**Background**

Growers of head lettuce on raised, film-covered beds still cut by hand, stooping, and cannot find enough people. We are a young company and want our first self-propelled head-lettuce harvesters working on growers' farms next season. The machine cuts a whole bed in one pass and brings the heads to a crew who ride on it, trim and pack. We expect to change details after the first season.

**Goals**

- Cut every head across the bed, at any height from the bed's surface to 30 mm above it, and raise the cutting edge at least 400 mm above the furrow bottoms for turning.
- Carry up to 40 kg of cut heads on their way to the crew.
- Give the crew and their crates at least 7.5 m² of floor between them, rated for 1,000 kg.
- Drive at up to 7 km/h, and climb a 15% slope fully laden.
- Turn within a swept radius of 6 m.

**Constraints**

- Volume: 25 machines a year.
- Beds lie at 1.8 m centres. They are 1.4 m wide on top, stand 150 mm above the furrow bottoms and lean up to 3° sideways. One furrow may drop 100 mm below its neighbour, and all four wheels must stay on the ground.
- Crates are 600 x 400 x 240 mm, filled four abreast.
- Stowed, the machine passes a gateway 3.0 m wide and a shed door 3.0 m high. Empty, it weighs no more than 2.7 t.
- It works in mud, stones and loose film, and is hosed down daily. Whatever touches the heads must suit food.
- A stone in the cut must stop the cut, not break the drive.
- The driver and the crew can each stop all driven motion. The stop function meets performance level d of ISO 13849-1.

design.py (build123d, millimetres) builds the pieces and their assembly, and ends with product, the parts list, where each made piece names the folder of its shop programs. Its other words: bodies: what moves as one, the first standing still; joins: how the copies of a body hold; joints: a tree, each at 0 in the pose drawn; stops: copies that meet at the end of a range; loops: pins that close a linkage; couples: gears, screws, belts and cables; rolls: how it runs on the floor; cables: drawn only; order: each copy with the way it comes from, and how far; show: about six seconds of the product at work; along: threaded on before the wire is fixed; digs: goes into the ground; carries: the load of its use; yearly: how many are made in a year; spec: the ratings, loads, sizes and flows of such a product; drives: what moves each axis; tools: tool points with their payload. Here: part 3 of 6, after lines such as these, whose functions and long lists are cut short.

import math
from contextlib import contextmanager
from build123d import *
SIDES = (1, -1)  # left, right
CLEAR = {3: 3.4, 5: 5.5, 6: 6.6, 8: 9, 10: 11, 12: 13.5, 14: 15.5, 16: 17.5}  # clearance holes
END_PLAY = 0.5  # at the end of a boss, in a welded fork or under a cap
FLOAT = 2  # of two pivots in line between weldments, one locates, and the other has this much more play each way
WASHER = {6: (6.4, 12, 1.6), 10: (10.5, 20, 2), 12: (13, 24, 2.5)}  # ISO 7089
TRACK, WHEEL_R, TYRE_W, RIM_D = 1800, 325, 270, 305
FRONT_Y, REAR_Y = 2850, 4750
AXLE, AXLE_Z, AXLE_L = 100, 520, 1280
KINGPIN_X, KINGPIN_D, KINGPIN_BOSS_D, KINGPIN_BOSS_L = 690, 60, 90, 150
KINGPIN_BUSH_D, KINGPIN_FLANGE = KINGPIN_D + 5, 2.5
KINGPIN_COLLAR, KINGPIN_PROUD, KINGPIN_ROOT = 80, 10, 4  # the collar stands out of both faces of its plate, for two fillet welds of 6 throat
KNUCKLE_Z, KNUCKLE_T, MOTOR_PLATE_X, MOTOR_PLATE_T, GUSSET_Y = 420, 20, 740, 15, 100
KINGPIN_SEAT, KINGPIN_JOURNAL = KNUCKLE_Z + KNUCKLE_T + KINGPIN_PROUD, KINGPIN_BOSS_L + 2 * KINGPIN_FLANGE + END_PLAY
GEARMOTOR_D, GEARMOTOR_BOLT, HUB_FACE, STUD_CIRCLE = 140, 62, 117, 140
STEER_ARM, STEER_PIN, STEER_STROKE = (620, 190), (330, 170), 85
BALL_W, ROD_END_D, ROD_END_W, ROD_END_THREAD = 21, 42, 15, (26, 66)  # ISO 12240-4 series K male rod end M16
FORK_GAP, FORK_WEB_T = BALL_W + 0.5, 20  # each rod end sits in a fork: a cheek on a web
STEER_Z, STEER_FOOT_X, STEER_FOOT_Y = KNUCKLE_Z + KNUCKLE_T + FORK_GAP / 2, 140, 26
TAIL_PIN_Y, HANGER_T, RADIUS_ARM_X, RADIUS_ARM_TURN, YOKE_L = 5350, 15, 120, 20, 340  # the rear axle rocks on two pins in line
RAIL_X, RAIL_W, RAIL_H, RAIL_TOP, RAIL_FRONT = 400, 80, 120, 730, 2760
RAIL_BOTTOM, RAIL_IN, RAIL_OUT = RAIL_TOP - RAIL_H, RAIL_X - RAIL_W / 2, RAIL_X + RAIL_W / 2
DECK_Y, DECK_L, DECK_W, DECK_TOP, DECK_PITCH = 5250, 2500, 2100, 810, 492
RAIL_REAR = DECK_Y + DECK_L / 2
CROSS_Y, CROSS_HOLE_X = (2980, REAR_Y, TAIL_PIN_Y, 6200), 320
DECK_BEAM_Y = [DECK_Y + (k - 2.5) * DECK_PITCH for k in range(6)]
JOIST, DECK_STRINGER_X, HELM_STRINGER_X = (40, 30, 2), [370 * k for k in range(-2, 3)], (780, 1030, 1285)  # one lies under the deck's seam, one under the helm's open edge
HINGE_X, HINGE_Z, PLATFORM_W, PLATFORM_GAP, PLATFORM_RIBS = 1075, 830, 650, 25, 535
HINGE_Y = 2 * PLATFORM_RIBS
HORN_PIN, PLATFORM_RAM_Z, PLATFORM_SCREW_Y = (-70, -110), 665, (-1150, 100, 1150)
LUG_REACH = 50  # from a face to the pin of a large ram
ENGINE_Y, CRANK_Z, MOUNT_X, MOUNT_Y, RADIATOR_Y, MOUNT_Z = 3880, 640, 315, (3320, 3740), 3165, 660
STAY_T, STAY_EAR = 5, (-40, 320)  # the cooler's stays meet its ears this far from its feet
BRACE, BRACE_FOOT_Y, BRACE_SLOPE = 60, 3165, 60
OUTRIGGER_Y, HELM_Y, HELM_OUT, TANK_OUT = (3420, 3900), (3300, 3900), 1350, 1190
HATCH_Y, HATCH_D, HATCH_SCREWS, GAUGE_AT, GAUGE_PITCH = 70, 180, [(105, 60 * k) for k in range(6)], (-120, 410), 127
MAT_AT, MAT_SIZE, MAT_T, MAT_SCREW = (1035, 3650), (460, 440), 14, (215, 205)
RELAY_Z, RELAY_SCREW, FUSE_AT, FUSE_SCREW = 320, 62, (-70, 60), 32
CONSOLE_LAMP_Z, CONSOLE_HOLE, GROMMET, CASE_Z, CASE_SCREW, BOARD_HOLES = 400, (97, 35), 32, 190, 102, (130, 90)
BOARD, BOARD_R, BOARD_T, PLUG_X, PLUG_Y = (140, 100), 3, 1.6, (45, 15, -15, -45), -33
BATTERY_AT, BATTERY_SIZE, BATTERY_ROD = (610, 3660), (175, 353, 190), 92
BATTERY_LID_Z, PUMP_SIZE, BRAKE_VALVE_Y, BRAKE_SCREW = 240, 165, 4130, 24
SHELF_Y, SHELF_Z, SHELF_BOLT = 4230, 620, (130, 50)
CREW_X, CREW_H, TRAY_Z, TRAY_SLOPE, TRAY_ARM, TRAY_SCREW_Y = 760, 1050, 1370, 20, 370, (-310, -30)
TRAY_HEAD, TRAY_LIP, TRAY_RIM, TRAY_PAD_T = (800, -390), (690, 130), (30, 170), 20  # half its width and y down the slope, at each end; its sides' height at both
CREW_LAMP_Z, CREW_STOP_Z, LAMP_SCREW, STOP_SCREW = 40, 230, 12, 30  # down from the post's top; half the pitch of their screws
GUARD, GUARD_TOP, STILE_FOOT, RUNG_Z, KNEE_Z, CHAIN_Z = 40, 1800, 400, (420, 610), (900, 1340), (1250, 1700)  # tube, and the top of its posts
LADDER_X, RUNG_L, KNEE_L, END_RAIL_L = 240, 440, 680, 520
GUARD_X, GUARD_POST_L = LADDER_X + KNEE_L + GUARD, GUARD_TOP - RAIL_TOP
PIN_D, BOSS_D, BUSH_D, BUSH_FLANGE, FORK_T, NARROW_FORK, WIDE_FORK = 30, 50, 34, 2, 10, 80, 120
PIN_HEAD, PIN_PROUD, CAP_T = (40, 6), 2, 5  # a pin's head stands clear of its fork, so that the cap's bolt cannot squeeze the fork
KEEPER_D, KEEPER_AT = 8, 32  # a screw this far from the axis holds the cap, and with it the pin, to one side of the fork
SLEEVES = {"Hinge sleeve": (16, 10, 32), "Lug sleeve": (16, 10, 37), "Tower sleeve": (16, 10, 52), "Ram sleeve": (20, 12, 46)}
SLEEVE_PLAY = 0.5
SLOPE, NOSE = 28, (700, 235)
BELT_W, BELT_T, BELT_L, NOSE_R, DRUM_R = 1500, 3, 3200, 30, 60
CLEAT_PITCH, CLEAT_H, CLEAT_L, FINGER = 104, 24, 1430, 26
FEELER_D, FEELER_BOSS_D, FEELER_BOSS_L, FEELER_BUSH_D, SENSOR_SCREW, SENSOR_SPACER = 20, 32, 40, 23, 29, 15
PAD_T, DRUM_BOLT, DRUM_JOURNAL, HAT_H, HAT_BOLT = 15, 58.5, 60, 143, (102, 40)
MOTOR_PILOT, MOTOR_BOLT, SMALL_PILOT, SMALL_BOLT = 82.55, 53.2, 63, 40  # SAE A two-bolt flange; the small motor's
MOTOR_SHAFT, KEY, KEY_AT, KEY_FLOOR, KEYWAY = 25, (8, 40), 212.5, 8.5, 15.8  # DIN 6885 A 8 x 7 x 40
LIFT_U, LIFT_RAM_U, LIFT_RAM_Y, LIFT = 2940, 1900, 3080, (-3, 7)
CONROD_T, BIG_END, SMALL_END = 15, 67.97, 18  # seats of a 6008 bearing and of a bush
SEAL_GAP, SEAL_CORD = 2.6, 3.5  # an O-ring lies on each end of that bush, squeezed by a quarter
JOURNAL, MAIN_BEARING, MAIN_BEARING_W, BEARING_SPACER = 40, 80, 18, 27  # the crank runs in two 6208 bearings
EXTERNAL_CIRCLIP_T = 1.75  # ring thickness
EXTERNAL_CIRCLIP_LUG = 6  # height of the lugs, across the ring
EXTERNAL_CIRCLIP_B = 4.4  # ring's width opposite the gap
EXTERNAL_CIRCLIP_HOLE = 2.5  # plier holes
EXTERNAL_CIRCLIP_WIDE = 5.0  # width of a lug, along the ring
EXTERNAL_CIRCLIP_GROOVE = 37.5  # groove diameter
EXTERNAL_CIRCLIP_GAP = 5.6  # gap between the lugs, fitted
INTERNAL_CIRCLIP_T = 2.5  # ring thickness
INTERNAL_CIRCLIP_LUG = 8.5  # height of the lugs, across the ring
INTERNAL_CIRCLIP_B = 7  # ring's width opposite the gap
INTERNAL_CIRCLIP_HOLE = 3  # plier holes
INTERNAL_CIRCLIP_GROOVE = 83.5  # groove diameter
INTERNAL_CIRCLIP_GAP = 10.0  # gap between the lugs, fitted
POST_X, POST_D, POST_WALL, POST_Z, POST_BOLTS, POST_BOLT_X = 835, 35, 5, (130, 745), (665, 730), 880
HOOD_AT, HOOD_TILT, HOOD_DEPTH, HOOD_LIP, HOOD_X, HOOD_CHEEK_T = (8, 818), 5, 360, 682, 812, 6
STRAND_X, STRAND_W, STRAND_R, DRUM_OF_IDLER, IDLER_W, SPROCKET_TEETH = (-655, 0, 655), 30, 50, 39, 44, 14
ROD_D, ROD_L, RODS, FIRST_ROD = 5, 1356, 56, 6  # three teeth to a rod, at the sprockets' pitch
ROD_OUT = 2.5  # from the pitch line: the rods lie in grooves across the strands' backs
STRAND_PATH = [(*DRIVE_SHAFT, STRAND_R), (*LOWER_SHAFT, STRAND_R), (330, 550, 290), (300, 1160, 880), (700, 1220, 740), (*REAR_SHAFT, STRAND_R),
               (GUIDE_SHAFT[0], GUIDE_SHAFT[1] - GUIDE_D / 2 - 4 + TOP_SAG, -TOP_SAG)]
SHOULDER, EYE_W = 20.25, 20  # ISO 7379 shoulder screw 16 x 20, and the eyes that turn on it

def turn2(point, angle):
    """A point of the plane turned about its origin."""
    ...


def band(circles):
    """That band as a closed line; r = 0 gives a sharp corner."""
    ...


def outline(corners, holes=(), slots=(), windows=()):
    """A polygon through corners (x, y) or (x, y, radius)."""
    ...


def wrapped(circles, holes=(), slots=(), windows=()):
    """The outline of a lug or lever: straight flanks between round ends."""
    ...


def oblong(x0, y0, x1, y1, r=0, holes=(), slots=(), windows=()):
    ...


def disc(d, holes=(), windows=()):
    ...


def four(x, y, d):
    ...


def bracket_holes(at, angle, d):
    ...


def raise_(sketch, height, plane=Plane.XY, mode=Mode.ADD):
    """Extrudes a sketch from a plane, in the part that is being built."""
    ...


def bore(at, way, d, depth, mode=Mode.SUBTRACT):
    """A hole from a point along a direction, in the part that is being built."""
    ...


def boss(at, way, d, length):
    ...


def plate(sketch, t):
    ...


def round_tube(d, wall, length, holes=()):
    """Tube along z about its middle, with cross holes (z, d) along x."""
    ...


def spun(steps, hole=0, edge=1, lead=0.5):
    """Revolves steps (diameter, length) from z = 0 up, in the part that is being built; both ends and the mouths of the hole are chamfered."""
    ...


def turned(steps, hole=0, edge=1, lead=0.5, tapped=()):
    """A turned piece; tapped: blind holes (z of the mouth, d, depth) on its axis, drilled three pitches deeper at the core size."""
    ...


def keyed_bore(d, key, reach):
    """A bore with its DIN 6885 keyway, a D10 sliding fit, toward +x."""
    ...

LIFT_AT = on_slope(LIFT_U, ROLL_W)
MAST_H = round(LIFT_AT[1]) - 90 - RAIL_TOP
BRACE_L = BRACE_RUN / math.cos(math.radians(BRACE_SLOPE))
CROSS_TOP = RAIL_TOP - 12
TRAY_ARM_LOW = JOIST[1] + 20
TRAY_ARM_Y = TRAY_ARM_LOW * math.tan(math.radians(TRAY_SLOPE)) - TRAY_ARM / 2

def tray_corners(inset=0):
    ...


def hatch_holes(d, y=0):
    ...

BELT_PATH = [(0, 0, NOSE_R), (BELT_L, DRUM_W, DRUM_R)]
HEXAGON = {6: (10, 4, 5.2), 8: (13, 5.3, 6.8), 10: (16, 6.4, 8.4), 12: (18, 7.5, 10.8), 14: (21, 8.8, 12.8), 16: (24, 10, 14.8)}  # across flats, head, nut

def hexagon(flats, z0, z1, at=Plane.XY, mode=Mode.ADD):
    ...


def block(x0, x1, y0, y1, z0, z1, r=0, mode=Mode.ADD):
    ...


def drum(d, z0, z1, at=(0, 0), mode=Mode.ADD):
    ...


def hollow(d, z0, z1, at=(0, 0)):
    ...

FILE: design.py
def make_shoulder_screw(size):
    length = size + SHOULDER - EYE_W
    with BuildPart() as screw:
        drum(12, -18, 0)
        drum(15.97, 0, length)
        drum(24, length, length + 11)
        hexagon(8, length + 5, length + 11, mode=Mode.SUBTRACT)
    return screw.part


def make_star_knob():
    with BuildPart() as knob:
        drum(6, -16, 0)
        drum(14, 0, 10)
        raise_(disc(32, [(*turn2((19, 0), 72 * k), 12) for k in range(5)]), 11, Plane.XY.offset(10))
    return knob.part


def make_spring_pin(length):
    return round_tube(6, 1.2, length)  # as it sits; free, it is 6.5


def make_key():
    with BuildPart() as key:
        with BuildSketch(Plane.YZ):
            SlotOverall(KEY[1], KEY[0], rotation=90)
        extrude(amount=7)
    return key.part


def make_u_bolt():
    with BuildPart() as bolt:
        with BuildLine(Plane.YZ):
            FilletPolyline((-23, 16), (-23, -43), (23, -43), (23, 16), radius=8)
        with BuildSketch(Plane.XY.offset(16)):
            with Locations((0, -23)):
                Circle(3)
        sweep()
    return bolt.part


# ---------------------------------------------------------------- bought: bearings
def flanged_bush(d, outer, length, flange_d, flange):
    with BuildPart() as bush:
        drum(flange_d, -flange, 0)
        drum(outer, 0, length - flange)
        hollow(d, -flange, length)
    return bush.part


def make_pivot_bush():
    return flanged_bush(PIN_D, BUSH_D + 0.08, 26, 42, BUSH_FLANGE)


def make_kingpin_bush():
    with BuildPart() as bush:  # its flange is rolled over a radius, which clears the kingpin's root
        add(flanged_bush(KINGPIN_D, KINGPIN_BUSH_D + 0.09, 40, KINGPIN_D + 15, KINGPIN_FLANGE))
        fillet(bush.edges().filter_by(GeomType.CIRCLE).sort_by_distance((0, 0, -KINGPIN_FLANGE))[0], KINGPIN_ROOT + 0.5)
    return bush.part


def make_small_end_bush():
    with BuildPart() as bush:
        drum(SMALL_END + 0.05, -EYE_W / 2, EYE_W / 2)
        hollow(16.02, -EYE_W / 2, EYE_W / 2)
    return bush.part


def make_pivot_seal():
    with BuildPart() as ring:
        Torus((SMALL_END + SEAL_CORD) / 2, SEAL_CORD / 2)
    return ring.part


def outer_ring(outer, shoulder, inner, width):
    """A ball bearing's outer ring with its balls and their two seals, which lie below its faces."""
    with BuildPart() as ring:
        Cylinder(outer / 2, width)
        Cylinder(shoulder / 2, width, mode=Mode.SUBTRACT)
        Cylinder(shoulder / 2, width - 1)
        Cylinder(inner / 2 + 0.05, width, mode=Mode.SUBTRACT)
    return ring.part


def make_crank_bearing_outer():
    return outer_ring(68, 61, 49, CONROD_T)


def make_crank_bearing_inner():
    return round_tube(49, 4.5, CONROD_T)


def make_main_bearing_outer():
    return outer_ring(MAIN_BEARING, 69, 52, MAIN_BEARING_W)


def make_main_bearing_inner():
    return round_tube(52, 6, MAIN_BEARING_W)


def make_external_circlip_ring():
    inner = EXTERNAL_CIRCLIP_GROOVE / 2  # it sits on the groove's floor
    across = EXTERNAL_CIRCLIP_GAP / 2 + EXTERNAL_CIRCLIP_WIDE / 2  # from the middle to a plier hole
    with BuildPart() as ring:
        with BuildSketch() as flat:
            with Locations((0, 0.2 * EXTERNAL_CIRCLIP_B)):
                Circle(inner + 0.8 * EXTERNAL_CIRCLIP_B)  # off centre: the ring thins towards its lugs
            with Locations((-across, -0.6 * inner), (across, -0.6 * inner)):
                Rectangle(EXTERNAL_CIRCLIP_WIDE, inner + EXTERNAL_CIRCLIP_LUG, align=(Align.CENTER, Align.MAX))
            Circle(inner + EXTERNAL_CIRCLIP_LUG, mode=Mode.INTERSECT)
            Circle(inner, mode=Mode.SUBTRACT)
            Rectangle(EXTERNAL_CIRCLIP_GAP, inner + 2 * EXTERNAL_CIRCLIP_LUG, align=(Align.CENTER, Align.MAX), mode=Mode.SUBTRACT)
            fillet(flat.vertices(), 0.15 * EXTERNAL_CIRCLIP_B)
            down = math.sqrt((inner + EXTERNAL_CIRCLIP_LUG - EXTERNAL_CIRCLIP_HOLE) ** 2 - across**2)
            with Locations((-across, -down), (across, -down)):
                Circle(EXTERNAL_CIRCLIP_HOLE / 2, mode=Mode.SUBTRACT)  # for the pliers
        extrude(amount=EXTERNAL_CIRCLIP_T)
    return ring.part


def make_internal_circlip_ring():
    outer = INTERNAL_CIRCLIP_GROOVE / 2  # it presses on the groove's floor
    reach, across = outer - INTERNAL_CIRCLIP_LUG + INTERNAL_CIRCLIP_HOLE, INTERNAL_CIRCLIP_GAP / 2 + INTERNAL_CIRCLIP_HOLE  # a plier hole from the middle of the ring, and of the gap
    turn = math.asin(across / reach)
    with BuildPart() as ring:
        with BuildSketch() as flat:
            Circle(outer + INTERNAL_CIRCLIP_B)
            with Locations((0, -0.2 * INTERNAL_CIRCLIP_B)):
                Circle(outer - 0.8 * INTERNAL_CIRCLIP_B, mode=Mode.SUBTRACT)  # off centre: the ring thins towards its lugs
            with Locations(Location((0, 0, 0), (0, 0, math.degrees(turn)))):
                with Locations((-INTERNAL_CIRCLIP_GAP / 4, -outer)):
                    Rectangle(2 * INTERNAL_CIRCLIP_HOLE + INTERNAL_CIRCLIP_GAP / 2, 2 * INTERNAL_CIRCLIP_LUG)
            mirror(about=Plane.YZ)
            Circle(outer, mode=Mode.INTERSECT)
            Rectangle(INTERNAL_CIRCLIP_GAP, 2 * outer, align=(Align.CENTER, Align.MAX), mode=Mode.SUBTRACT)
            fillet(flat.vertices(), 0.2 * INTERNAL_CIRCLIP_B)
            with Locations(*[(side * across, -reach * math.cos(turn)) for side in (-1, 1)]):
                Circle(INTERNAL_CIRCLIP_HOLE / 2, mode=Mode.SUBTRACT)  # for the pliers
        extrude(amount=INTERNAL_CIRCLIP_T)
    return ring.part


def insert_ring(d, top, mode=Mode.ADD, play=0):
    """The inner ring of a bearing unit, with the track that locates it."""
    drum(1.45 * d + play, 2 - 2 * bool(play), top, mode=mode)
    drum(1.8 * d + play, 9 - play, 20 + play, mode=mode)


def inner_ring(d, top):
    with BuildPart() as ring:
        insert_ring(d, top)
        hollow(d, 0, top)
        bore((0, 0, top - 4), (0, 1, 0), 6, d)  # for the grub screw
    return ring.part


def make_bracket_bearing():
    with BuildPart() as housing:
        raise_(wrapped([(0, 0, 31), (69, -16, 12), (69, 16, 12)], bracket_holes((0, 0), 0, 9.5)), 13)
        drum(58, 0, 25)
        insert_ring(20, 33, Mode.SUBTRACT, 0.1)
    return housing.part


def make_bracket_bearing_ring():
    return inner_ring(20, 33)


def make_drum_bearing():
    with BuildPart() as housing:
        raise_(wrapped([(-DRUM_BOLT, 0, 15.5), (0, 0, 40), (DRUM_BOLT, 0, 15.5), (0, 0, 40)], [(s * DRUM_BOLT, 0, 16) for s in SIDES]), 13)
        drum(74, 0, 31)
        insert_ring(30, 40, Mode.SUBTRACT, 0.1)
    return housing.part


def make_drum_bearing_ring():
    return inner_ring(30, 40)


def make_coupling():
    length = KEY[1] + 41
    with BuildPart() as coupling:
        spun([(52, 22), (74, 11), (66, length - 66), (74, 11), (52, 22)])
        raise_(keyed_bore(MOTOR_SHAFT, KEY[0], KEYWAY), length, mode=Mode.SUBTRACT)
    return coupling.part


def make_feeler_bush():
    return flanged_bush(FEELER_D, FEELER_BUSH_D + 0.06, 16.5, 30, 1.5)


def make_set_collar():
    with BuildPart() as collar:
        spun([(32, 14)], FEELER_D)
        bore((0, 0, 7), (0, 1, 0), 6, 16)
    return collar.part


def make_rod_end():
    start, tip = ROD_END_THREAD
    with BuildPart() as end:
        drum(ROD_END_D, -ROD_END_W / 2, ROD_END_W / 2)
        boss((0, 0, 0), (1, 0, 0), 14, start)
        boss((start, 0, 0), (1, 0, 0), 16, tip - start)
        drum(24, -BALL_W / 2, BALL_W / 2)
        hollow(16.02, -BALL_W, BALL_W)
    return end.part


def make_tie_plug():
    return turned([(30.6, 25), (35, 5)], 16, lead=0)


# ---------------------------------------------------------------- bought: hydraulics
# Bore, rod, length of the series, closed length and stroke. Each is ordered with stops that end its stroke with its joint's range.
RAMS = {"Lift ram": (40, 25, 475, 493, 107), "Platform ram": (40, 25, 475, 517, 185), "Tilt ram": (25, 16, 230, 260.5, 39),
        "Nose ram": (25, 16, 330, 431, 34), "Tower ram": (25, 16, 230, 231.5, 28), "Tail ram": (25, 16, 230, 290.5, 24)}
RAM_ENDS = {25: (16, 32, EYE_W, 20, 11, 20, 47), 40: (20, 40, 25, 28, 14, 32, 61)}  # pin, eye, its width, neck, base, piston, gland


BANJO, FITTING_STUD, FITTING_L, ELBOW_OUT = 10.5, 7, 46, 36  # a banjo's radius; the M12 x 1.5 hose fittings that are screwed into it
BANJO_PORTS = {"Nose ram": [(-1, 0, 0)], "Tower ram": [(0, s, 0) for s in SIDES], "Tail ram": [(0, s, 0) for s in SIDES]}


def ram_eye(x, way, bore_d):
    pin, eye, width, neck = RAM_ENDS[bore_d][:4]
    boss((x, -width / 2, 0), (0, 1, 0), eye, width)
    block(*sorted((x, x + way * (neck + 1))), -width / 2, width / 2, -0.4 * eye, 0.4 * eye)
    bore((x, -width / 2, 0), (0, 1, 0), pin + 0.1, width)


def ram_ports(kind):
    """x of a ram's two banjo fittings, and their height."""
    bore_d, _, size = RAMS[kind][:3]
    neck, base, _, gland = RAM_ENDS[bore_d][3:]
    return neck + base + 4, size - neck - 12 - gland, bore_d / 2 + 24


def banjo_mouths(kind):
    *xs, high = ram_ports(kind)
    return [(Vector(x, 0, high) + Vector(way) * BANJO, Vector(way)) for x in xs for way in BANJO_PORTS.get(kind, ())]


def make_barrel(kind):
    bore_d, rod, size, closed, stroke = RAMS[kind]
    neck, base, piston, _ = RAM_ENDS[bore_d][3:]
    end, bottom, (*ports, high) = size - neck - 12, neck + base + closed - size, ram_ports(kind)
    with BuildPart() as barrel:
        boss((neck, 0, 0), (1, 0, 0), bore_d + 10, end - neck)
        for x in ports:
            drum(21, 0, high + 9, (x, 0))
            hexagon(19, high + 9, high + 16, Plane((x, 0, 0)))
        for mouth, way in banjo_mouths(kind):
            bore(mouth, -way, 12, FITTING_STUD + 2.5)
        bore((bottom, 0, 0), (1, 0, 0), bore_d, stroke + piston)
        bore((bottom, 0, 0), (1, 0, 0), rod + 0.1, end - bottom)
        ram_eye(0, 1, bore_d)
    return barrel.part


def make_ram_rod(kind):
    bore_d, rod, size = RAMS[kind][:3]
    neck, base, piston, _ = RAM_ENDS[bore_d][3:]
    with BuildPart() as ram:
        boss((neck + base, 0, 0), (1, 0, 0), bore_d - 0.1, piston)
        boss((neck + base, 0, 0), (1, 0, 0), rod, size - 2 * neck - base)
        ram_eye(size, -1, bore_d)
    return ram.part


def make_steering_ram():
    with BuildPart() as barrel:
        boss((-120, 0, 0), (1, 0, 0), 70, 240)
        for s in SIDES:
            block(*sorted((s * 115, s * 165)), -40, 40, -40, 40)
            for k in SIDES:
                hollow(12, 20, 40, (s * STEER_FOOT_X, k * STEER_FOOT_Y))
            boss((s * 95, 0, 0), (0, 1, 0), 22, 50)  # ports
        bore((-102, 0, 0), (1, 0, 0), 60, 204)
        bore((-165, 0, 0), (1, 0, 0), 32.1, 330)
    return barrel.part


def make_steering_rod():
    x, high = STEER_PIN[0], (KNUCKLE_T + FORK_GAP + FORK_T) / 2
    with BuildPart() as rod:
        boss((40 - x, 0, 0), (1, 0, 0), 32, 2 * x - 80)
        boss((-15, 0, 0), (1, 0, 0), 59.9, 30)
        for s in SIDES:
            block(*sorted((s * (x - 42), s * (x + 19))), -19, 19, -high, high, 8)  # clevis
            block(*sorted((s * (x - 25), s * (x + 20))), -20, 20, -FORK_GAP / 2, FORK_GAP / 2, mode=Mode.SUBTRACT)
            hollow(16, -high, high, (s * x, 0))
    return rod.part


def make_gearmotor():
    with BuildPart() as case:
        drum(GEARMOTOR_D, -110, 0)
        drum(120, -150, -110)
        drum(204, 0, 18)
        drum(150, 18, 95)
        for s in SIDES:
            drum(24, -165, -150, (0, s * 28))  # ports
        for x, y, d in four(GEARMOTOR_BOLT, GEARMOTOR_BOLT, 12):
            hollow(d, 0, 18, (x, y))
        hollow(70.1, 20, 95)
        hollow(100.1, 39.9, 70.1)
    return case.part


STUDS = [turn2((STUD_CIRCLE / 2, 0), 72 * k) for k in range(5)]

def make_wheel_hub():
    with BuildPart() as hub:
        drum(70, 22, HUB_FACE)
        drum(100, 40, 70)
        drum(180, HUB_FACE - 20, HUB_FACE)
        drum(94, HUB_FACE, HUB_FACE + 12)
        for at in STUDS:
            hollow(14, HUB_FACE - 20, HUB_FACE, at)
    return hub.part


RIM_FACE = MOTOR_PLATE_X + MOTOR_PLATE_T + HUB_FACE - TRACK / 2


def make_rim():
    r = RIM_D / 2
    half = [(r, 80), (r, 114), (r + 17, 114), (r + 17, 122), (r - 5, 120), (r - 5, 82), (r - 22, 50)]
    section = [(r - 17, 48), *half, (r - 22, RIM_FACE + 8), (47.2, RIM_FACE + 8), (47.2, RIM_FACE), (r - 22, RIM_FACE), *[(x, -z) for x, z in half[::-1]], (r - 17, -48)]
    with BuildPart() as rim:
        revolve(Plane.XZ * outline(section), Axis.Z)
        for at in STUDS:
            hollow(CLEAR[14], RIM_FACE, RIM_FACE + 8, at)
    return rim.part


def make_tyre():
    r, w, lugs = RIM_D / 2, TYRE_W / 2, 16
    flanks = lambda half: Plane.XZ * outline(half + [(p[0], -p[1], *p[2:]) for p in half[::-1]])
    lug = lambda s: outline([(-14, -8 * s), (14, -8 * s), (92, (w + 5) * s), (60, (w + 5) * s)][::s])
    with BuildPart() as tyre:
        for k in range(2 * lugs):
            raise_(lug((-1) ** k), 80, Plane(Rot(0, 0, 180 / lugs * k) * aim((WHEEL_R - 75, 0, 0), LEFT, BEHIND)))
        revolve(flanks([(270, w - 25), (284, w - 2), (WHEEL_R - 14, w - 2), (WHEEL_R, 50)]), Axis.Z, mode=Mode.INTERSECT)
        revolve(flanks([(r, 114), (r + 19, 114), (215, w + 2, 90), (WHEEL_R - 36, w - 13), (WHEEL_R - 26, w - 50)]), Axis.Z)
        revolve(flanks([(r - 1, 96), (r + 19, 98), (215, w - 14, 70), (WHEEL_R - 60, w - 30)]), Axis.Z, mode=Mode.SUBTRACT)
    return tyre.part


def motor_case(body, length, pilot, bolt, hole, shaft, nose):
    with BuildPart() as case:
        raise_(wrapped([(-bolt, 0, 0.9 * hole), (0, 0, body / 2 + 2), (bolt, 0, 0.9 * hole), (0, 0, body / 2 + 2)], [(s * bolt, 0, hole) for s in SIDES]), 14, Plane.XY.offset(-14))
        drum(pilot, 0, nose)
        drum(body - 6, -45, -14)
        drum(body, -length, -45)
        for s in SIDES:
            drum(20, -length - 14, -length, (s * body / 4, 0))  # ports
        hollow(shaft + 0.1, -42, nose)
        hollow(shaft + 12.1, -35.1, -19.9)
    return case.part


def make_knife_motor():
    return motor_case(84, 110, MOTOR_PILOT, MOTOR_BOLT, CLEAR[12], 30, 6)


def make_belt_motor():
    return motor_case(84, 130, MOTOR_PILOT, MOTOR_BOLT, CLEAR[12], 30, 6)


def make_curtain_motor():
    return motor_case(62, 105, SMALL_PILOT, SMALL_BOLT, CLEAR[8], 20, 4)


def motor_shaft(collar, shoulder, d, tip, key):
    with BuildPart() as shaft:
        drum(collar, -40, shoulder)
        drum(collar + 12, -35, -20)
        drum(d, shoulder, tip)
        block(0, d / 2 + 0.38 * key, -key / 2, key / 2, shoulder + 4, tip - 4)
    return shaft.part


def make_knife_motor_shaft():
    return motor_shaft(30, 20, MOTOR_SHAFT - 0.02, 55, KEY[0])


def make_belt_motor_shaft():
    return motor_shaft(30, 20, MOTOR_SHAFT - 0.02, 55, KEY[0])


def make_curtain_motor_shaft():
    return motor_shaft(20, 11, 15.98, 40, 5)


def make_engine():
    with BuildPart() as engine:  # about the crank at the pump pad; the fan is at -y
        block(-150, 150, -610, -80, -90, 250, 25)
        block(-125, 125, -580, -130, -215, -90, 35)  # sump
        block(-120, 120, -595, -95, 250, 350, 15)  # head
        block(-85, 85, -580, -110, 350, 410, 30)  # rocker cover
        boss((0, -90, 0), (0, 1, 0), 400, 90)  # SAE 4 housing
        boss((0, -640, 0), (0, 1, 0), 150, 35)  # crank pulley
        boss((0, -650, 220), (0, 1, 0), 110, 45)
        boss((0, -668, 220), (0, 1, 0), 400, 20)  # the fan's sweep
        boss((205, -600, 220), (0, 1, 0), 130, 160)  # alternator
        boss((190, -310, 0), (0, 1, 0), 100, 225)  # starter
        boss((195, -400, 340), (0, 1, 0), 170, 330)  # air cleaner
        boss((-215, -520, 300), (0, 1, 0), 200, 430)  # silencer and filter
        drum(60, -200, 300, (-255, -300))  # tail pipe
        block(20, 70, -575, -525, 405, 468, 10)  # thermostat
        boss((70, -550, 445), (1, 0, 0), 28, 15)
        block(140, 225, -455, -405, -42, 12, 10)  # water pump's inlet
        boss((195, -455, -15), (0, -1, 0), 28, 20)
        for y in MOUNT_Y:
            block(-MOUNT_X - 28, MOUNT_X + 28, y - ENGINE_Y - 30, y - ENGINE_Y + 30, MOUNT_Z + 40 - CRANK_Z, MOUNT_Z + 52 - CRANK_Z, 10)
            for s in SIDES:
                hollow(CLEAR[12], 0, 100, (s * MOUNT_X, y - ENGINE_Y))
        bore((0, 0, 0), (0, -1, 0), 101.7, 12)  # SAE B pad
        bore((0, 0, 0), (0, -1, 0), 22.3, 45)
        for s in SIDES:
            bore((s * 73, 0, 0), (0, -1, 0), 12, 25)
    return engine.part


def make_cooler():
    with BuildPart() as cooler:
        block(-265, 265, -32, 32, -60, 370)
        block(-275, 275, -40, 40, 370, 405, 12)
        block(-275, 275, -40, 40, -90, -60, 12)
        block(-MOUNT_X - 28, MOUNT_X + 28, -28, 28, 0, 12, 10)
        for s in SIDES:
            hollow(CLEAR[12], 0, 12, (s * MOUNT_X, 0))
            block(*sorted((s * 260, s * (CROSS_HOLE_X + 20))), STAY_EAR[0], STAY_EAR[0] + 12, STAY_EAR[1] - 25, STAY_EAR[1] + 25)
            bore((s * CROSS_HOLE_X, STAY_EAR[0], STAY_EAR[1]), (0, 1, 0), 10, 12)
        for x, z in ((215, 385), (240, -75)):  # coolant in and out
            boss((x, 40, z), (0, 1, 0), 28, 15)
    return cooler.part


def make_chaff_screen():
    with BuildPart() as screen:
        block(-255, 255, -44, -32, 15, 368)
        block(-235, 235, -44, -40, 35, 348, mode=Mode.SUBTRACT)
        block(-235, 235, -39, -32, 35, 348, mode=Mode.SUBTRACT)
        block(-50, 50, -64, -44, 352, 362, 4)  # grip
    return screen.part


def make_rubber_mount():
    with BuildPart() as mount:
        drum(60, 0, 40)
        drum(12, -28, 68)
    return mount.part


def pump(size, length, pilot, bolt, hole, through=None):
    with BuildPart() as body:  # its shaft points to -z
        raise_(wrapped([(-bolt, 0, hole + 1), (0, 0, pilot / 2 + 8), (bolt, 0, hole + 1), (0, 0, pilot / 2 + 8)], [(s * bolt, 0, hole) for s in SIDES]), 15)
        drum(pilot, -9, 0)
        drum(22.2, -40, 0)
        drum(pilot - 4, 15, 70)
        block(-size / 2, size / 2, -size / 2, size / 2, 70, length, 20)
        if through:
            hollow(through[0] + 0.1, length - 12, length)
            hollow(22.3, length - 45, length)
            for s in SIDES:
                hollow(10, length - 22, length, (s * through[1], 0))
                bore((s * BRAKE_SCREW, -size / 2, BRAKE_VALVE_Y - ENGINE_Y), (0, 1, 0), 8, 16)  # pad on the charge gallery
    return body.part


def make_travel_pump():
    return pump(PUMP_SIZE, 380, 101.6, 73, CLEAR[12], (MOTOR_PILOT, MOTOR_BOLT))


def make_gear_pump():
    return pump(100, 210, MOTOR_PILOT, MOTOR_BOLT, CLEAR[10])


def make_brake_valve():
    with BuildPart() as valve:
        raise_(oblong(-34, -25, 34, 25, 3, [(s * BRAKE_SCREW, 0, CLEAR[8]) for s in SIDES]), 40)
        boss((0, 25, 22), (0, 1, 0), 34, 60)  # coil
    return valve.part


def make_chassis_valves():
    with BuildPart() as valves:
        raise_(oblong(-148, -120, 148, -30, 6, [(s * SHELF_BOLT[0], -k * SHELF_BOLT[1], CLEAR[10]) for s in SIDES for k in (1, 2)]), 12)
        block(-110, 110, -125, -10, 0, 95)
        for k in range(6):
            boss((36 * k - 90, -10, 50), (0, 1, 0), 34, 70)  # coils
    return valves.part


VALVE_BANJO = (-30, 5, 122)


def make_head_valves():
    with BuildPart() as valves:
        block(-90, 85, -72, 72, 0, 95)
        for k in range(5):
            drum(26, 95, 135, (62, 28 * k - 56))  # coils
        drum(2 * BANJO, 95, VALVE_BANJO[2] + 10, VALVE_BANJO[:2])  # the drain's banjo
        hexagon(19, 10, 18, Plane(VALVE_BANJO))
        bore(Vector(VALVE_BANJO) - (0, BANJO, 0), (0, 1, 0), 12, FITTING_STUD + 2.5)
        for x, y, d in four(36, 37, 10):  # the screws of its cover
            drum(d, 95, 101, (x - 47, y))
            hexagon(5, 97, 101, Plane((x - 47, y, 0)), Mode.SUBTRACT)
        for x, y, d in four(70, 60, 8):
            hollow(d, 0, 18, (x, y))
    return valves.part


def make_filter():
    with BuildPart() as can:
        raise_(oblong(-110, -45, 18, 45, 8, [(0, s * SHELF_BOLT[1] / 2, CLEAR[10]) for s in SIDES]), 12)
        block(-108, -22, -40, 40, 12, 60, 10)
        drum(93, 60, 200, (-65, 0))
    return can.part


def make_steering_unit():
    with BuildPart() as unit:
        block(-40, 40, -40, 40, -120, 0, 6)
        drum(44.5, 0, 40)
        hollow(20.1, -40, 40)
        hollow(30.1, -30.1, -9.9)
        for x, y, d in four(29, 29, 10):
            hollow(d, -18, 0, (x, y))
    return unit.part


def make_steering_shaft():
    with BuildPart() as shaft:
        drum(20, -38, 50)
        drum(30, -30, -10)
        hexagon(15, 50, 74)
        drum(12, 74, 92)
    return shaft.part


def make_steering_wheel():
    with BuildPart() as wheel:
        with BuildSketch(Plane.XZ):
            with Locations((165, 17)):
                RectangleRounded(28, 28, 9)
        revolve(axis=Axis.Z)
        drum(60, 0, 25)
        for k in range(3):
            raise_(outline([turn2(p, 120 * k - 90) for p in ((10, -20), (165, -11), (165, 11), (10, 20))]), 8, Plane.XY.offset(13))
        hexagon(15.05, 0, 25, mode=Mode.SUBTRACT)
    return wheel.part


def make_hose_clamp():
    with BuildPart() as clamp:
        block(-15, 15, -22, 22, 0, 27, 3)
        for s in SIDES:
            bore((-15, s * 11, 13), (1, 0, 0), 10.4, 30)
        hollow(CLEAR[6], 0, 27)
    return clamp.part


def fitting_nut(high):
    """In the part that is being built."""
    drum(12, -FITTING_STUD, 0)
    hexagon(17, 0, high)


def make_hose_end():
    with BuildPart() as fitting:
        fitting_nut(15)
        drum(9, 15, 20)
        drum(16, 20, FITTING_L)  # ferrule
        hollow(5, -FITTING_STUD, FITTING_L)
    return fitting.part


def make_hose_elbow():
    bend = 14
    with BuildPart() as fitting:
        fitting_nut(15)
        drum(9, 15, ELBOW_OUT - bend)
        hollow(5, -FITTING_STUD, ELBOW_OUT - bend)
        revolve(Plane.XY.offset(ELBOW_OUT - bend) * disc(9, [(0, 0, 5)]), Axis((bend, 0, ELBOW_OUT - bend), (0, 1, 0)), 90)
        boss((bend, 0, ELBOW_OUT), (1, 0, 0), 9, 20 - bend)
        boss((20, 0, ELBOW_OUT), (1, 0, 0), 16, FITTING_L - 20)  # ferrule
        bore((bend, 0, ELBOW_OUT), (1, 0, 0), 5, FITTING_L - bend)
    return fitting.part


def make_port_plug():
    with BuildPart() as plug:
        fitting_nut(6)
    return plug.part


def cap(outer, high, inner, deep):
    with BuildPart() as plug:
        drum(outer, 0, high)
        drum(inner, -deep, 0)
    return plug.part


def make_grommet(t):
    with BuildPart() as grommet:
        drum(GROMMET + 6, -3, 0)
        drum(GROMMET, 0, t)
        drum(GROMMET + 2.5, t, t + 3)
        hollow(25, -3, t + 3)
    return grommet.part


def make_drain_plug():
    with BuildPart() as plug:
        drum(30, 0, 16)
        hexagon(24, 16, 25)
        hollow(19, 0, 8)
    return plug.part


def make_level_gauge():
    with BuildPart() as gauge:
        raise_(wrapped([(0, s * GAUGE_PITCH / 2, 20) for s in SIDES]), 22)
        for s in SIDES:
            drum(12, -14, 0, (0, s * GAUGE_PITCH / 2))
    return gauge.part


def make_lid_gasket():
    return plate(disc(HATCH_D + 56, [(0, 0, HATCH_D), *hatch_holes(7)]), 2)


def make_tray_pad():
    return plate(outline(tray_corners(3)), TRAY_PAD_T)


def make_grip_strip(length):
    return plate(oblong(-length / 2, -12.5, length / 2, 12.5), 1)


def make_filler_cap():
    return cap(76, 22, 54.8, 18)


def make_post_cap():
    return cap(POST_D, 6, POST_D - 2 * POST_WALL + 0.6, 14)


def make_tube_plug():
    with BuildPart() as plug:
        block(-20, 20, -20, 20, 0, 3, 6)
        block(-17.3, 17.3, -17.3, 17.3, -14, 0, 3.3)
    return plug.part


# ---------------------------------------------------------------- bought: belts
def stations(circles, count, back=0):
    """Places at even steps along a band, x along it and y inward; the first lies so far back on the first circle."""
    line = Wire(band(circles).edges())
    shares = [(k / count - back / line.length) % 1 for k in range(count)]
    return [Plane(line @ share, x_dir=line % share, z_dir=(0, 0, 1)).location for share in shares]


def grown(circles, by):
    return [(x, y, r + by) for x, y, r in circles]


TEETH = stations(STRAND_PATH, 3 * RODS, FIRST_ROD)
ROD_SEATS = [at * Pos(0, -ROD_OUT) for at in TEETH[::3]]
CLEATS = stations(grown(BELT_PATH, BELT_T), round((2 * BELT_L + math.pi * (NOSE_R + DRUM_R)) / CLEAT_PITCH))


def make_belt():
    return plate(wrapped(grown(BELT_PATH, BELT_T), windows=[wrapped(BELT_PATH)]), BELT_W)


def make_cleat():
    count = round(CLEAT_L / FINGER)
    with BuildPart() as cleat:
        with BuildSketch(Plane.ZY):
            Rectangle(CLEAT_L, CLEAT_H, align=(Align.CENTER, Align.MAX))
            with Locations(*[(FINGER * (k - count / 2), -CLEAT_H) for k in range(1, count)]):
                Rectangle(4, 36, mode=Mode.SUBTRACT)
        extrude(amount=2, both=True)
    return cleat.part


def make_strand():
    inward = STRAND_R - DRUM_OF_IDLER
    teeth = Wire.make_polygon([p for at in TEETH for p in on(at, [(-6.5, 3.7), (-4, inward), (4, inward), (6.5, 3.7)])])
    with BuildPart() as strand:
        with BuildSketch(Plane.XY.offset(-STRAND_W / 2)):
            add(Face(Wire(band(grown(STRAND_PATH, 4)).edges()), [teeth]))
            with Locations(*ROD_SEATS):
                Circle(ROD_D / 2, mode=Mode.SUBTRACT)
        extrude(amount=STRAND_W)
    return strand.part


# ---------------------------------------------------------------- bought: electrics
def make_battery():
    w, l, h = BATTERY_SIZE
    with BuildPart() as battery:
        block(-w / 2, w / 2, -l / 2, l / 2, 0, h, 6)
        for s in SIDES:
            drum(17, h, h + 18, (-55, s * 140))
    return battery.part


@contextmanager
def panel_unit():
    """A control on an M22 neck, for a 22.3 hole."""
    drum(22, -40, 0)
    drum(32, 0, 6)
    yield


def make_stop_button():
    with BuildPart() as button, panel_unit():
        drum(20, 6, 20)
        drum(40, 20, 32)
    return button.part


def make_key_switch():
    with BuildPart() as switch, panel_unit():
        block(-12, 12, -2, 2, 6, 34)
    return switch.part


def make_reset_button():
    with BuildPart() as button, panel_unit():
        drum(24, 6, 11)
    return button.part


def make_isolator():
    with BuildPart() as switch, panel_unit():
        block(-28, 28, -6, 6, 6, 36, 4)
    return switch.part


def make_drive_lever():
    with BuildPart() as lever, panel_unit():
        drum(46, 6, 34)
        drum(10, 34, 120)
        revolve(Plane.XZ * outline([(0, 112), (18, 112, 12), (18, 148, 12), (0, 148)]), Axis.Z)
    return lever.part


def make_joystick():
    with BuildPart() as stick, panel_unit():
        revolve(Plane.XZ * outline([(0, 6), (28, 6), (12, 50), (17, 70), (19, 125), (25, 154, 8), (0, 154)]), Axis.Z)
    return stick.part


def make_touch_screen():
    with BuildPart() as screen, panel_unit():
        drum(20, 6, 195)
        raise_(oblong(-95, 190, 95, 320, 10), 36, Plane.XZ.offset(-18))
    return screen.part


def station(button, high):
    with BuildPart() as box:
        block(-42, 42, -36, 36, 0, 58, 8)
        drum(22, 58, high)
        drum(button, high - 14, high)
        for s in SIDES:
            hollow(6, 0, 14, (s * STOP_SCREW, 0))
    return box.part


def make_stop_station():
    return station(40, 88)


def make_enable_station():
    return station(30, 72)


def make_lamp():
    with BuildPart() as lamp:
        block(-11, 11, -20, 20, 0, 20, 6)
        block(-42, 42, -22, 22, 20, 100, 10)
        for s in SIDES:
            hollow(6, 0, 14, (0, s * LAMP_SCREW))
    return lamp.part


def make_controller_case():
    with BuildPart() as case:
        raise_(oblong(-CASE_SCREW - 10, -25, CASE_SCREW + 10, 25, 6, [(s * CASE_SCREW, 0, CLEAR[6]) for s in SIDES]), 4)
        block(-90, 90, -65, 65, 0, 44, 6)
        block(-86, 86, -61, 61, 4, 44, 3, Mode.SUBTRACT)
        for x, y, d in four(82, 57, 4):
            drum(12, 4, 44, (x, y))
            hollow(d, 32, 44, (x, y))
        for x, y, d in four(BOARD_HOLES[0] / 2, BOARD_HOLES[1] / 2, 3):
            drum(6.5, 4, 12, (x, y))
            hollow(d, 4, 12, (x, y))
        for x in PLUG_X:  # cable glands
            boss((x, -65, 28), (0, -1, 0), 22, 16)
            bore((x, -58, 28), (0, -1, 0), 11, 25)
    return case.part


def make_controller_lid():
    return plate(oblong(-90, -65, 90, 65, 6, four(82, 57, 4.5)), 4)


def make_safety_relay():
    with BuildPart() as relay:
        raise_(oblong(-RELAY_SCREW - 9, -15, RELAY_SCREW + 9, 15, 5, [(s * RELAY_SCREW, 0, CLEAR[6]) for s in SIDES]), 4)
        block(-50, 50, -40, 40, 0, 42, 4)
    return relay.part


def make_fuse_holder():
    with BuildPart() as holder:
        raise_(oblong(-12, -FUSE_SCREW - 9, 12, FUSE_SCREW + 9, 5, [(0, s * FUSE_SCREW, CLEAR[6]) for s in SIDES]), 4)
        block(-14, 14, -22, 22, 0, 32, 4)
    return holder.part


def make_presence_mat():
    x, y = MAT_SIZE[0] / 2, MAT_SIZE[1] / 2
    with BuildPart() as mat:
        raise_(oblong(-x, -y, x, y, 8, four(*MAT_SCREW, CLEAR[6])), 4)  # edge trim
        block(28 - x, x - 28, 28 - y, y - 28, 0, MAT_T, 10)
    return mat.part


def make_height_sensor():
    with BuildPart() as case:
        raise_(wrapped([(-SENSOR_SCREW, 0, 7), (0, 0, 22), (SENSOR_SCREW, 0, 7), (0, 0, 22)], [(s * SENSOR_SCREW, 0, CLEAR[6]) for s in SIDES]), 6)
        drum(44, 0, 26)
        hollow(28.1, 0, 26)
        hollow(36.1, 7.9, 18.1)
    return case.part


def make_height_sensor_shaft():
    with BuildPart() as shaft:
        drum(28, 1, 27)
        drum(36, 8, 18)
        drum(32, 27, 39)
        hollow(FEELER_D, 0, 39)
        bore((0, 0, 33), (0, 1, 0), 6, 16)
    return shaft.part


def make_furrow_sensor():
    with BuildPart() as sensor:
        block(-37, 37, 36, 176, 0, 85, 4)
        for y in (60, 130):
            hollow(6, 0, 14, (0, y))
    return sensor.part


# ---------------------------------------------------------------- putting it together
PLACES, BODIES, JOINS, JOINTS, LOOPS, DRIVES, COUPLES, STOPS, SCREWS = {}, {"chassis": []}, [], [], [], [], [], [], {}
ORDER, TYRES = [], []
frames, carriers, steps = [Location()], ["chassis"], [ORDER]
UP, DOWN, LEFT, RIGHT, AHEAD, BEHIND = (Vector(v) for v in ((0, 0, 1), (0, 0, -1), (1, 0, 0), (-1, 0, 0), (0, -1, 0), (0, 1, 0)))
HAND = {1: "left", -1: "right"}
CONVEYOR = Pos(0, *NOSE) * Rot(SLOPE, 0, 0)
HOOD = Pos(0, *HOOD_AT) * Rot(HOOD_TILT, 0, 0)
TRAY = Pos(0, DECK_BEAM_Y[0] - 20, TRAY_Z) * Rot(-TRAY_SLOPE, 0, 0)


def aim(at, way, x=None):
    """A place whose z points along way."""
    return Plane(at, x_dir=x, z_dir=way).location


def lying(at, along, up=UP):
    return aim(at, up, along)


def side(x, y=0, z=0):
    """A place for a piece drawn in side view."""
    return aim((x, y, z), LEFT, BEHIND)


def flank(s, x, t, y=0, z=0):
    """The same for a plate that lies from x outward, on either side."""
    return side(x if s > 0 else -x - t, y, z)


def front(x, y, z):
    """A place for a piece drawn in front view."""
    return aim((x, y, z), AHEAD, LEFT)


def facing(s, x, y, t, z):
    """The same for a plate that lies from y rearward, turned over on the right."""
    return front(x, y + t, z) if s > 0 else aim((-x, y, z), BEHIND, RIGHT)


def point(p):
    return [round(v, 4) for v in (frames[-1] * Pos(p)).position]


def heading(v):
    return [round(k, 6) for k in (frames[-1] * Pos(v)).position - frames[-1].position]


@contextmanager
def pushed(stack, item):
    stack.append(item)
    yield item
    stack.pop()


def within(place):
    return pushed(frames, frames[-1] * place)


def moving(body):
    return pushed(carriers, body)


def step(names, way, travel=150, **words):
    if isinstance(way, list):
        words["path"] = [heading(v) for v in way]
    elif way is not None:
        words.update({"from": heading(Vector(way).normalized()), "travel": travel})
    steps[-1].append({"put": names, **words})


@contextmanager
def group(name, way, travel=300, **words):
    """What is put inside is built aside, and then comes in from way."""
    with pushed(steps, []) as inner:
        yield
    steps[-1].append({"group": name, "steps": inner})
    step(["@" + name], way, travel, **words)


def copy(piece, place, body=None):
    PLACES.setdefault(piece, []).append(frames[-1] * place)
    name = f"{piece}-{len(PLACES[piece])}"
    BODIES.setdefault(body or carriers[-1], []).append(name)
    return name


def put(piece, place, way=None, to=(), how="weld", travel=150):
    """One step: a copy comes from way, and is joined to the copies named."""
    name = copy(piece, place)
    step([name], way, travel)
    JOINS.extend([name, other, how] for other in ([to] if isinstance(to, str) else to))
    return name


def put_all(piece, places, way, travel=150):
    names = [copy(piece, place) for place in places]
    step(names, way, travel)
    return names


def put_unit(case, place, rotor, body, way, travel=150, turned_to=None):
    """A bought unit: its fixed and its moving part."""
    names = [copy(case, place), copy(rotor, turned_to or place, body)]
    step(names, way, travel)
    return names


def whole_way(way, travel, then):
    """A first move and, out of a tight corner, the moves that follow it."""
    return [Vector(way) * travel, *then] if then else way


def screws(kind, d, length, points, way, then=()):
    name = f"{kind} M{d}x{length}"
    SCREWS[name] = kind, d, length
    return put_all(name, [aim(p, way) for p in points], whole_way(way, length + 10, then), length + 10)


def nuts(d, points, way, kind="Lock nut", travel=40, then=()):
    SCREWS[f"{kind} M{d}"] = kind, d, 0
    return put_all(f"{kind} M{d}", [aim(p, way) for p in points], whole_way(way, travel, then), travel)


def rivet_nuts(d, points, way, piece):
    """Sets each in the nearest copy of a piece."""
    for name, at in zip(put_all(f"Rivet nut M{d}", [aim(p, way) for p in points], way, 30), points):
        apart = [math.hypot(*tuple((place.inverse() * frames[-1] * Pos(at)).position)[1:]) for place in PLACES[piece]]
        JOINS.append([name, f"{piece}-{apart.index(min(apart)) + 1}", "crimp"])


def tube_plug(at, way, tube):
    put("Tube plug", aim(at, way, UP if abs(way.X) else LEFT), way, tube, "press", 30)


def grip_strips(sheet, places, piece="Grip strip"):
    """Sticks them to a floor."""
    JOINS.extend([name, sheet, "glue"] for name in put_all(piece, places, UP, 30))


def bolted(d, points, way, grip, kind="Bolt", then=()):
    """Bolts with their heads at points, through grip, and their lock nuts."""
    length = next(n for n in (16, 20, 25, 30, 35, 40, 45, 50, 55, 60, 65, 70, 75, 80, 90, 100, 110) if n >= grip + HEXAGON[d][2] + 0.3 * d + 1)
    screws(kind, d, length, points, way)
    nuts(d, [Vector(p) - Vector(way) * grip for p in points], -Vector(way), then=then)


def sleeve_pivot(name, middle, way, then=()):
    """A sleeve through a fork and the eye in it. It is a little longer than the fork is wide, so its bolt is tightened on the sleeve alone."""
    _, d, fork = SLEEVES[name]
    length, washer = fork + SLEEVE_PLAY, WASHER[d][2]
    near, far = (Vector(middle) + way * s * length / 2 for s in SIDES)
    put(name, aim(near, -way), way, travel=length + 10)
    nuts(d, [near], way, "Washer")
    nuts(d, [far], -way, "Washer", then=then)
    bolted(d, [near + way * washer], way, length + 2 * washer, then=then)


def on(place, points, z=0):
    """Points of a piece's sketch, at its height z."""
    return [(place * Pos(p[0], p[1], z)).position for p in points]


def hinge(name, at, axis, swing=None, carrier=None, **words):
    JOINTS.append({"name": name, "type": "hinge", "on": carrier or carriers[-1], "moves": name, "at": point(at), "axis": heading(axis), **({"range": list(swing)} if swing else {}), **words})
    return name


def loop(a, b, at, axis):
    LOOPS.append({"between": [a, b], "at": point(at), "axis": heading(axis)})


def drive(joint, by, rated, peak, speed, brake=False):
    """Peak is what the relief valve allows, at the shortest lever."""
    DRIVES.append({"joint": joint, "by": by, "rated": rated, "peak": peak, "speed": speed, "brake": brake})


def shoulder_screw(eye, way):
    """Through an eye of 20 whose middle is given."""
    return put("Shoulder screw", aim(Vector(eye) - way * SHOULDER / 2, way), way, travel=50)


def fork_pin(head, way, size, stack, nut="Lock nut", then=(), shimmed=False):
    """A long shoulder screw through an eye and the reamed holes beside it, with its head at a point; its nut draws up on a washer."""
    put(f"Shoulder screw 16x{size}", aim(Vector(head) - way * (size + SHOULDER - EYE_W), way), way, travel=size + 25)
    far = Vector(head) - way * stack
    if shimmed:
        put("Shim ring", aim(far, way), whole_way(-way, 20, then), travel=20)
    nuts(12, [far], -way, "Washer", 19, then)
    nuts(12, [far - way * WASHER[12][2]], -way, nut, 17, then)


def pin_boss(eye, way, to):
    """The tapped boss behind such an eye."""
    return put("Pin boss", aim(Vector(eye) - way * SHOULDER / 2, -way), way, to)


def arm_hub(eye, way, to, floats):
    return put("Floating hub" if floats else "Arm hub", aim(Vector(eye) - way * (EYE_W / 2 - FLOAT * floats), way), way, to)


def pivot_boss_in(member, at, axis, fork=NARROW_FORK):
    piece = {NARROW_FORK: "Pivot boss", NARROW_FORK - 2 * FLOAT: "Floating boss", WIDE_FORK: "Axle boss"}[fork]
    return put(piece, aim(Vector(at) - axis * (fork / 2 - BUSH_FLANGE - END_PLAY), axis), axis, member)


def pivot_bushes(sleeve, at, axis, fork=NARROW_FORK):
    for way in (axis, -axis):
        put("Pivot bush", aim(Vector(at) + way * (fork / 2 - BUSH_FLANGE - END_PLAY), -way), way, sleeve, "press", 40)


def pin_pivot(at, way, tail, fork=NARROW_FORK, then=()):
    """The pin comes from way; its cap and bolts from the other side. tail: where the cap's tail points."""
    at, out = Vector(at), fork / 2 + (FORK_T if fork == NARROW_FORK else HANGER_T)
    put("Pivot pin" if fork == NARROW_FORK else "Axle pin", aim(at + way * (out + PIN_PROUD + PIN_HEAD[1]), -way), whole_way(way, 2 * out + 20, then), travel=2 * out + 20)
    put("Pin cap", aim(at - way * out, -way, tail), whole_way(-way, 30, then), travel=30)
    screws("Bolt", 12, 25, [at - way * (out + CAP_T)], -way, then)
    screws("Bolt", KEEPER_D, 16, [at - way * (out + CAP_T) + tail * KEEPER_AT], -way, then)


PORTS, FERRULES = {}, {}
HOSE_FORKS = {"tower": ((768, 850, 1160), (885, 803, 983)), "tail": ((760, 1150, 1105), (866, 1095, 905))}  # where a ram's two hoses leave their wrap: inboard, outboard


def ram(name, kind, base, tip, ports, works, way, travel=150):
    """A ram from a pin of the present body to a pin of the body that it works."""
    base, tip, (_, _, size, closed, stroke) = Vector(base), Vector(tip), RAMS[kind]
    along = (tip - base).normalized()
    up = (ports - along * ports.dot(along)).normalized()
    out, place = (tip - base).length - closed, aim(base, up, along)
    hinge(name, base, up.cross(along))
    JOINTS.append({"name": f"{name} rod", "type": "slide", "on": name, "moves": f"{name} rod", "at": point(tip), "axis": heading(along), "range": [round(-out, 2), round(stroke - out, 2)]})
    loop(f"{name} rod", works, tip, up.cross(along))
    *xs, high = ram_ports(kind)
    PORTS[name] = [Vector(point(base + along * x + up * high)) for x in xs]
    with moving(name):
        return put_unit(f"{kind} barrel", place, f"{kind} rod", f"{name} rod", way, travel, place * Pos(out + closed - size, 0, 0))


def hose_end(name, port, way):
    put("Hose end", aim(port + way * BANJO, way), way, travel=20)
    FERRULES.setdefault(name, []).append((port + way * (BANJO + FITTING_L), way))


def hose_elbows(s, kind):
    """The left ram is fed from outboard, and passes the oil on inboard to the right one."""
    name = f"{HAND[s]} {kind} ram"
    with moving(name):
        for out, fork in zip((RIGHT * s, LEFT * s), HOSE_FORKS[kind]):
            for port in PORTS[name]:
                way = Vector(0, fork[1] - port.Y, fork[2] - port.Z).normalized()
                if s < 0 and out.X < 0:
                    put("Port plug", aim(port + out * BANJO, out), out, travel=20)
                else:
                    put("Hose elbow", aim(port + out * BANJO, out, way), [out * 80, UP * 400])
                    FERRULES.setdefault((name, fork), []).append((port + out * (BANJO + ELBOW_OUT) + way * FITTING_L, way))


def rod_ends(a, b, axis, ends, reach, turnbuckle=False):
    """Screws a rod end with its lock nut into each end of a link from a to b; a turnbuckle has a left-hand thread at b."""
    for eye, other, left_hand in ((a, b, False), (b, a, turnbuckle)):
        inward = (other - eye).normalized()
        with group(f"{ends} end {len(PLACES.get('Rod end', [])) + 1}", -inward, 50):
            put("Left-hand rod end" if left_hand else "Rod end", aim(eye, axis, inward))
            nuts(16, [eye + inward * (reach - 8)], inward, "Left-hand nut" if left_hand else "Thin nut")


def bearing(kind, place, shaft_body, sign=1):
    """A bearing unit slid on along its axis, from the side that sign gives, and its grub screw."""
    way, (d, top) = Plane(place).z_dir, {"Bracket bearing": (19.98, 33), "Drum bearing": (29.98, 40)}[kind]
    put_unit(kind, place, f"{kind} ring", shaft_body, way * sign, 80)
    with moving(shaft_body):
        screws("Set screw", 6, 6, [(place * Pos(0, d / 2 + 6, top - 4)).position], Plane(place).y_dir)


# -- chassis
AXLES = {"front": Pos(0, FRONT_Y, 0), "rear": Pos(0, REAR_Y, 0) * Rot(0, 0, 180)}  # +y points to the machine's middle


def weld_axle(way=None, to=()):
    tube, sleeves = put("Axle tube", Pos(0, 0, AXLE_Z), way, to), {}
    for s in SIDES:
        eyes = [put("Kingpin eye", lying((s * KINGPIN_X, 0, AXLE_Z + z), LEFT * s), w, tube, travel=20) for z, w in ((-AXLE / 2 - 10, DOWN), (AXLE / 2, LEFT * s))]
        sleeves[s] = put("Kingpin boss", Pos(s * KINGPIN_X, 0, KINGPIN_SEAT + KINGPIN_FLANGE), DOWN, eyes, travel=200)
        put("Steering bracket", Pos(s * STEER_FOOT_X, STEER_PIN[1], STEER_Z + 40), BEHIND, tube)
    return tube, sleeves


HELM_POST_X, HELM_FRONT, HELM_BACK, REAR_GUARD_Y = HELM_OUT - GUARD / 2, HELM_Y[0] - 40 - GUARD / 2, HELM_Y[1] + 40 + GUARD / 2, RAIL_REAR + GUARD / 2


def weld_guards(outriggers, beams):
    """The rail behind the driver and his step, the rails across the deck's rear end and its ladder. Returns the tubes' open ends."""
    stile = lambda x, y, way, to, hooks: put("Stile", lying((x, y, (STILE_FOOT + GUARD_TOP) / 2), UP, hooks), way, to)
    post = lambda x, y, way, to: put("Guard post", lying((x, y, RAIL_TOP + GUARD_POST_L / 2), UP, BEHIND), way, to)
    across = lambda piece, x, y, z, way, to: put(piece, lying((x, y, z), LEFT, BEHIND), way, to)
    top, middle = GUARD_TOP + GUARD / 2, HELM_POST_X - (RUNG_L + GUARD) / 2
    back = [stile(x, HELM_BACK, UP, outriggers[1], BEHIND) for x in (HELM_POST_X, HELM_POST_X - RUNG_L - GUARD)]
    grab = stile(HELM_POST_X, HELM_FRONT, AHEAD, outriggers[0], BEHIND)
    put("Knee rail", lying((HELM_POST_X, sum(HELM_Y) / 2, RUNG_Z[0]), BEHIND, LEFT), LEFT, (grab, back[0]))
    for z in KNEE_Z:
        across("Rung", middle, HELM_BACK, z, AHEAD, back)
    rail = across("End rail", middle, HELM_BACK, top, UP, back)
    corner = post(-GUARD_X, DECK_BEAM_Y[0] - GUARD, UP, beams[0])
    ends = [((middle + s * END_RAIL_L / 2, HELM_BACK, top), LEFT * s, rail) for s in SIDES]
    ends += [((HELM_POST_X, HELM_FRONT, GUARD_TOP), UP, grab), ((-GUARD_X, DECK_BEAM_Y[0] - GUARD, GUARD_TOP), UP, corner)]
    ladder = [stile(s * LADDER_X, REAR_GUARD_Y, BEHIND, beams[-1], LEFT) for s in SIDES]
    for z in RUNG_Z:
        across("Rung", 0, REAR_GUARD_Y, z, BEHIND, ladder)
    for s, inner in zip(SIDES, ladder):
        posts, middle = (inner, post(s * GUARD_X, REAR_GUARD_Y, BEHIND, beams[-1])), s * (LADDER_X + GUARD_X) / 2
        for z in KNEE_Z:
            across("Knee rail", middle, REAR_GUARD_Y, z, BEHIND, posts)
        rail = put("Rear guard", lying((middle, REAR_GUARD_Y, top), LEFT * s, AHEAD), UP, posts)
        ends += [((middle + k * (KNEE_L / 2 + GUARD), REAR_GUARD_Y, top), LEFT * k, rail) for k in SIDES]
    return ends

def weld_chassis():
    rail_at = lambda s: lying((s * RAIL_X, (RAIL_FRONT + RAIL_REAR) / 2, RAIL_TOP - RAIL_H / 2), BEHIND)
    rails = {1: put("Rail", rail_at(1))}
    members = [put("Cross member", Pos(0, y, CROSS_TOP - 40), RIGHT, rails[1]) for y in CROSS_Y]
    rails[-1] = put("Rail", rail_at(-1), RIGHT, members)
    for member, y in zip(members[1:3], CROSS_Y[1:3]):
        for dy, way in ((-WIDE_FORK / 2, AHEAD), (WIDE_FORK / 2 + HANGER_T, BEHIND)):
            put("Axle hanger", front(0, y + dy, AXLE_Z), way, member)
    pads = [put("Axle pad", lying((s * RAIL_X, FRONT_Y, (RAIL_BOTTOM + AXLE_Z + AXLE / 2) / 2), BEHIND), DOWN, rails[s]) for s in SIDES]
    pads += [put("Axle saddle", flank(s, RAIL_OUT, 10, FRONT_Y, AXLE_Z), LEFT * s, rails[s]) for s in SIDES]
    with within(AXLES["front"]):
        _, sleeves = weld_axle(DOWN, pads)
    for s in SIDES:
        for y in (*MOUNT_Y, RADIATOR_Y):
            put("Engine bracket", lying((s * MOUNT_X, y, MOUNT_Z - 10), LEFT * s), RIGHT * s, rails[s])
        mast = put("Mast", lying((s * RAIL_X, LIFT_AT[0], RAIL_TOP + MAST_H / 2), UP, BEHIND), UP, rails[s])
        along = Vector(0, *turn2((1, 0), BRACE_SLOPE))
        put("Mast brace", lying(Vector(s * RAIL_X, BRACE_FOOT_Y, RAIL_TOP) + along * BRACE_L / 2, along, LEFT), AHEAD + UP, (mast, rails[s]))
        for x, way in ((RAIL_IN - FORK_T, RIGHT * s), (RAIL_OUT, LEFT * s)):
            put("Mast lug", flank(s, x, FORK_T, *LIFT_AT), way, mast)
        for x in (RAIL_X - 23, RAIL_X + 13):
            put("Ram lug", flank(s, x, 10, LIFT_RAM_Y, RAIL_TOP + LUG_REACH), UP, rails[s])
        for y in (DECK_Y - 23, DECK_Y + 13):
            put("Ram lug", aim((s * (RAIL_OUT + LUG_REACH), y, PLATFORM_RAM_Z), BEHIND, UP * s), LEFT * s, rails[s])
        put("Shelf", flank(s, RAIL_OUT, 10, SHELF_Y, SHELF_Z), LEFT * s, rails[s])
    outriggers = [put("Helm outrigger", Pos((RAIL_IN + HELM_OUT) / 2, y, RAIL_BOTTOM - 30), DOWN, rails[1]) for y in HELM_Y]
    for x in HELM_STRINGER_X:
        put("Helm stringer", lying((x, sum(HELM_Y) / 2, RAIL_BOTTOM - 20), BEHIND), UP, outriggers)
    for y in OUTRIGGER_Y:
        put("Tank outrigger", Pos(-(RAIL_IN + TANK_OUT) / 2, y, RAIL_BOTTOM - 30), DOWN, rails[-1])
    beams = [put("Deck beam", Pos(0, y, (RAIL_TOP + DECK_TOP) / 2), UP, rails.values()) for y in DECK_BEAM_Y]
    for k, y in enumerate(DECK_BEAM_Y[:-1]):
        for x in DECK_STRINGER_X:
            put("Deck stringer", lying((x, y + DECK_PITCH / 2, DECK_TOP - JOIST[1] / 2), BEHIND), UP, beams[k:k + 2])
    open_ends = []
    for s in SIDES:
        edge = put("Deck edge", lying((s * (DECK_W / 2 - 20), DECK_Y, DECK_TOP - 20), BEHIND), LEFT * s, beams)
        for y in [DECK_Y + k * HINGE_Y + dy for k in SIDES for dy in (-16, 6)]:
            put("Deck hinge", facing(s, HINGE_X, y, 10, HINGE_Z), LEFT * s, edge)
        post = put("Crew post", lying((s * CREW_X, DECK_BEAM_Y[0], DECK_TOP + CREW_H / 2), UP, AHEAD), UP, beams[0])
        with within(TRAY):
            arm = put("Tray arm", lying((s * CREW_X, TRAY_ARM_Y, -TRAY_ARM_LOW), BEHIND, RIGHT), AHEAD, post)
            open_ends.append((point((s * CREW_X, TRAY_ARM_Y - TRAY_ARM / 2, -TRAY_ARM_LOW)), Vector(heading(AHEAD)), arm))
        open_ends.append(((s * CREW_X, DECK_BEAM_Y[0], DECK_TOP + CREW_H), UP, post))
        open_ends += [((s * (DECK_W / 2 - 20), DECK_Y + k * DECK_L / 2, DECK_TOP - 20), BEHIND * k, edge) for k in SIDES]
    for end in open_ends + weld_guards(outriggers, beams):  # after galvanising
        tube_plug(*end)
    return rails, sleeves
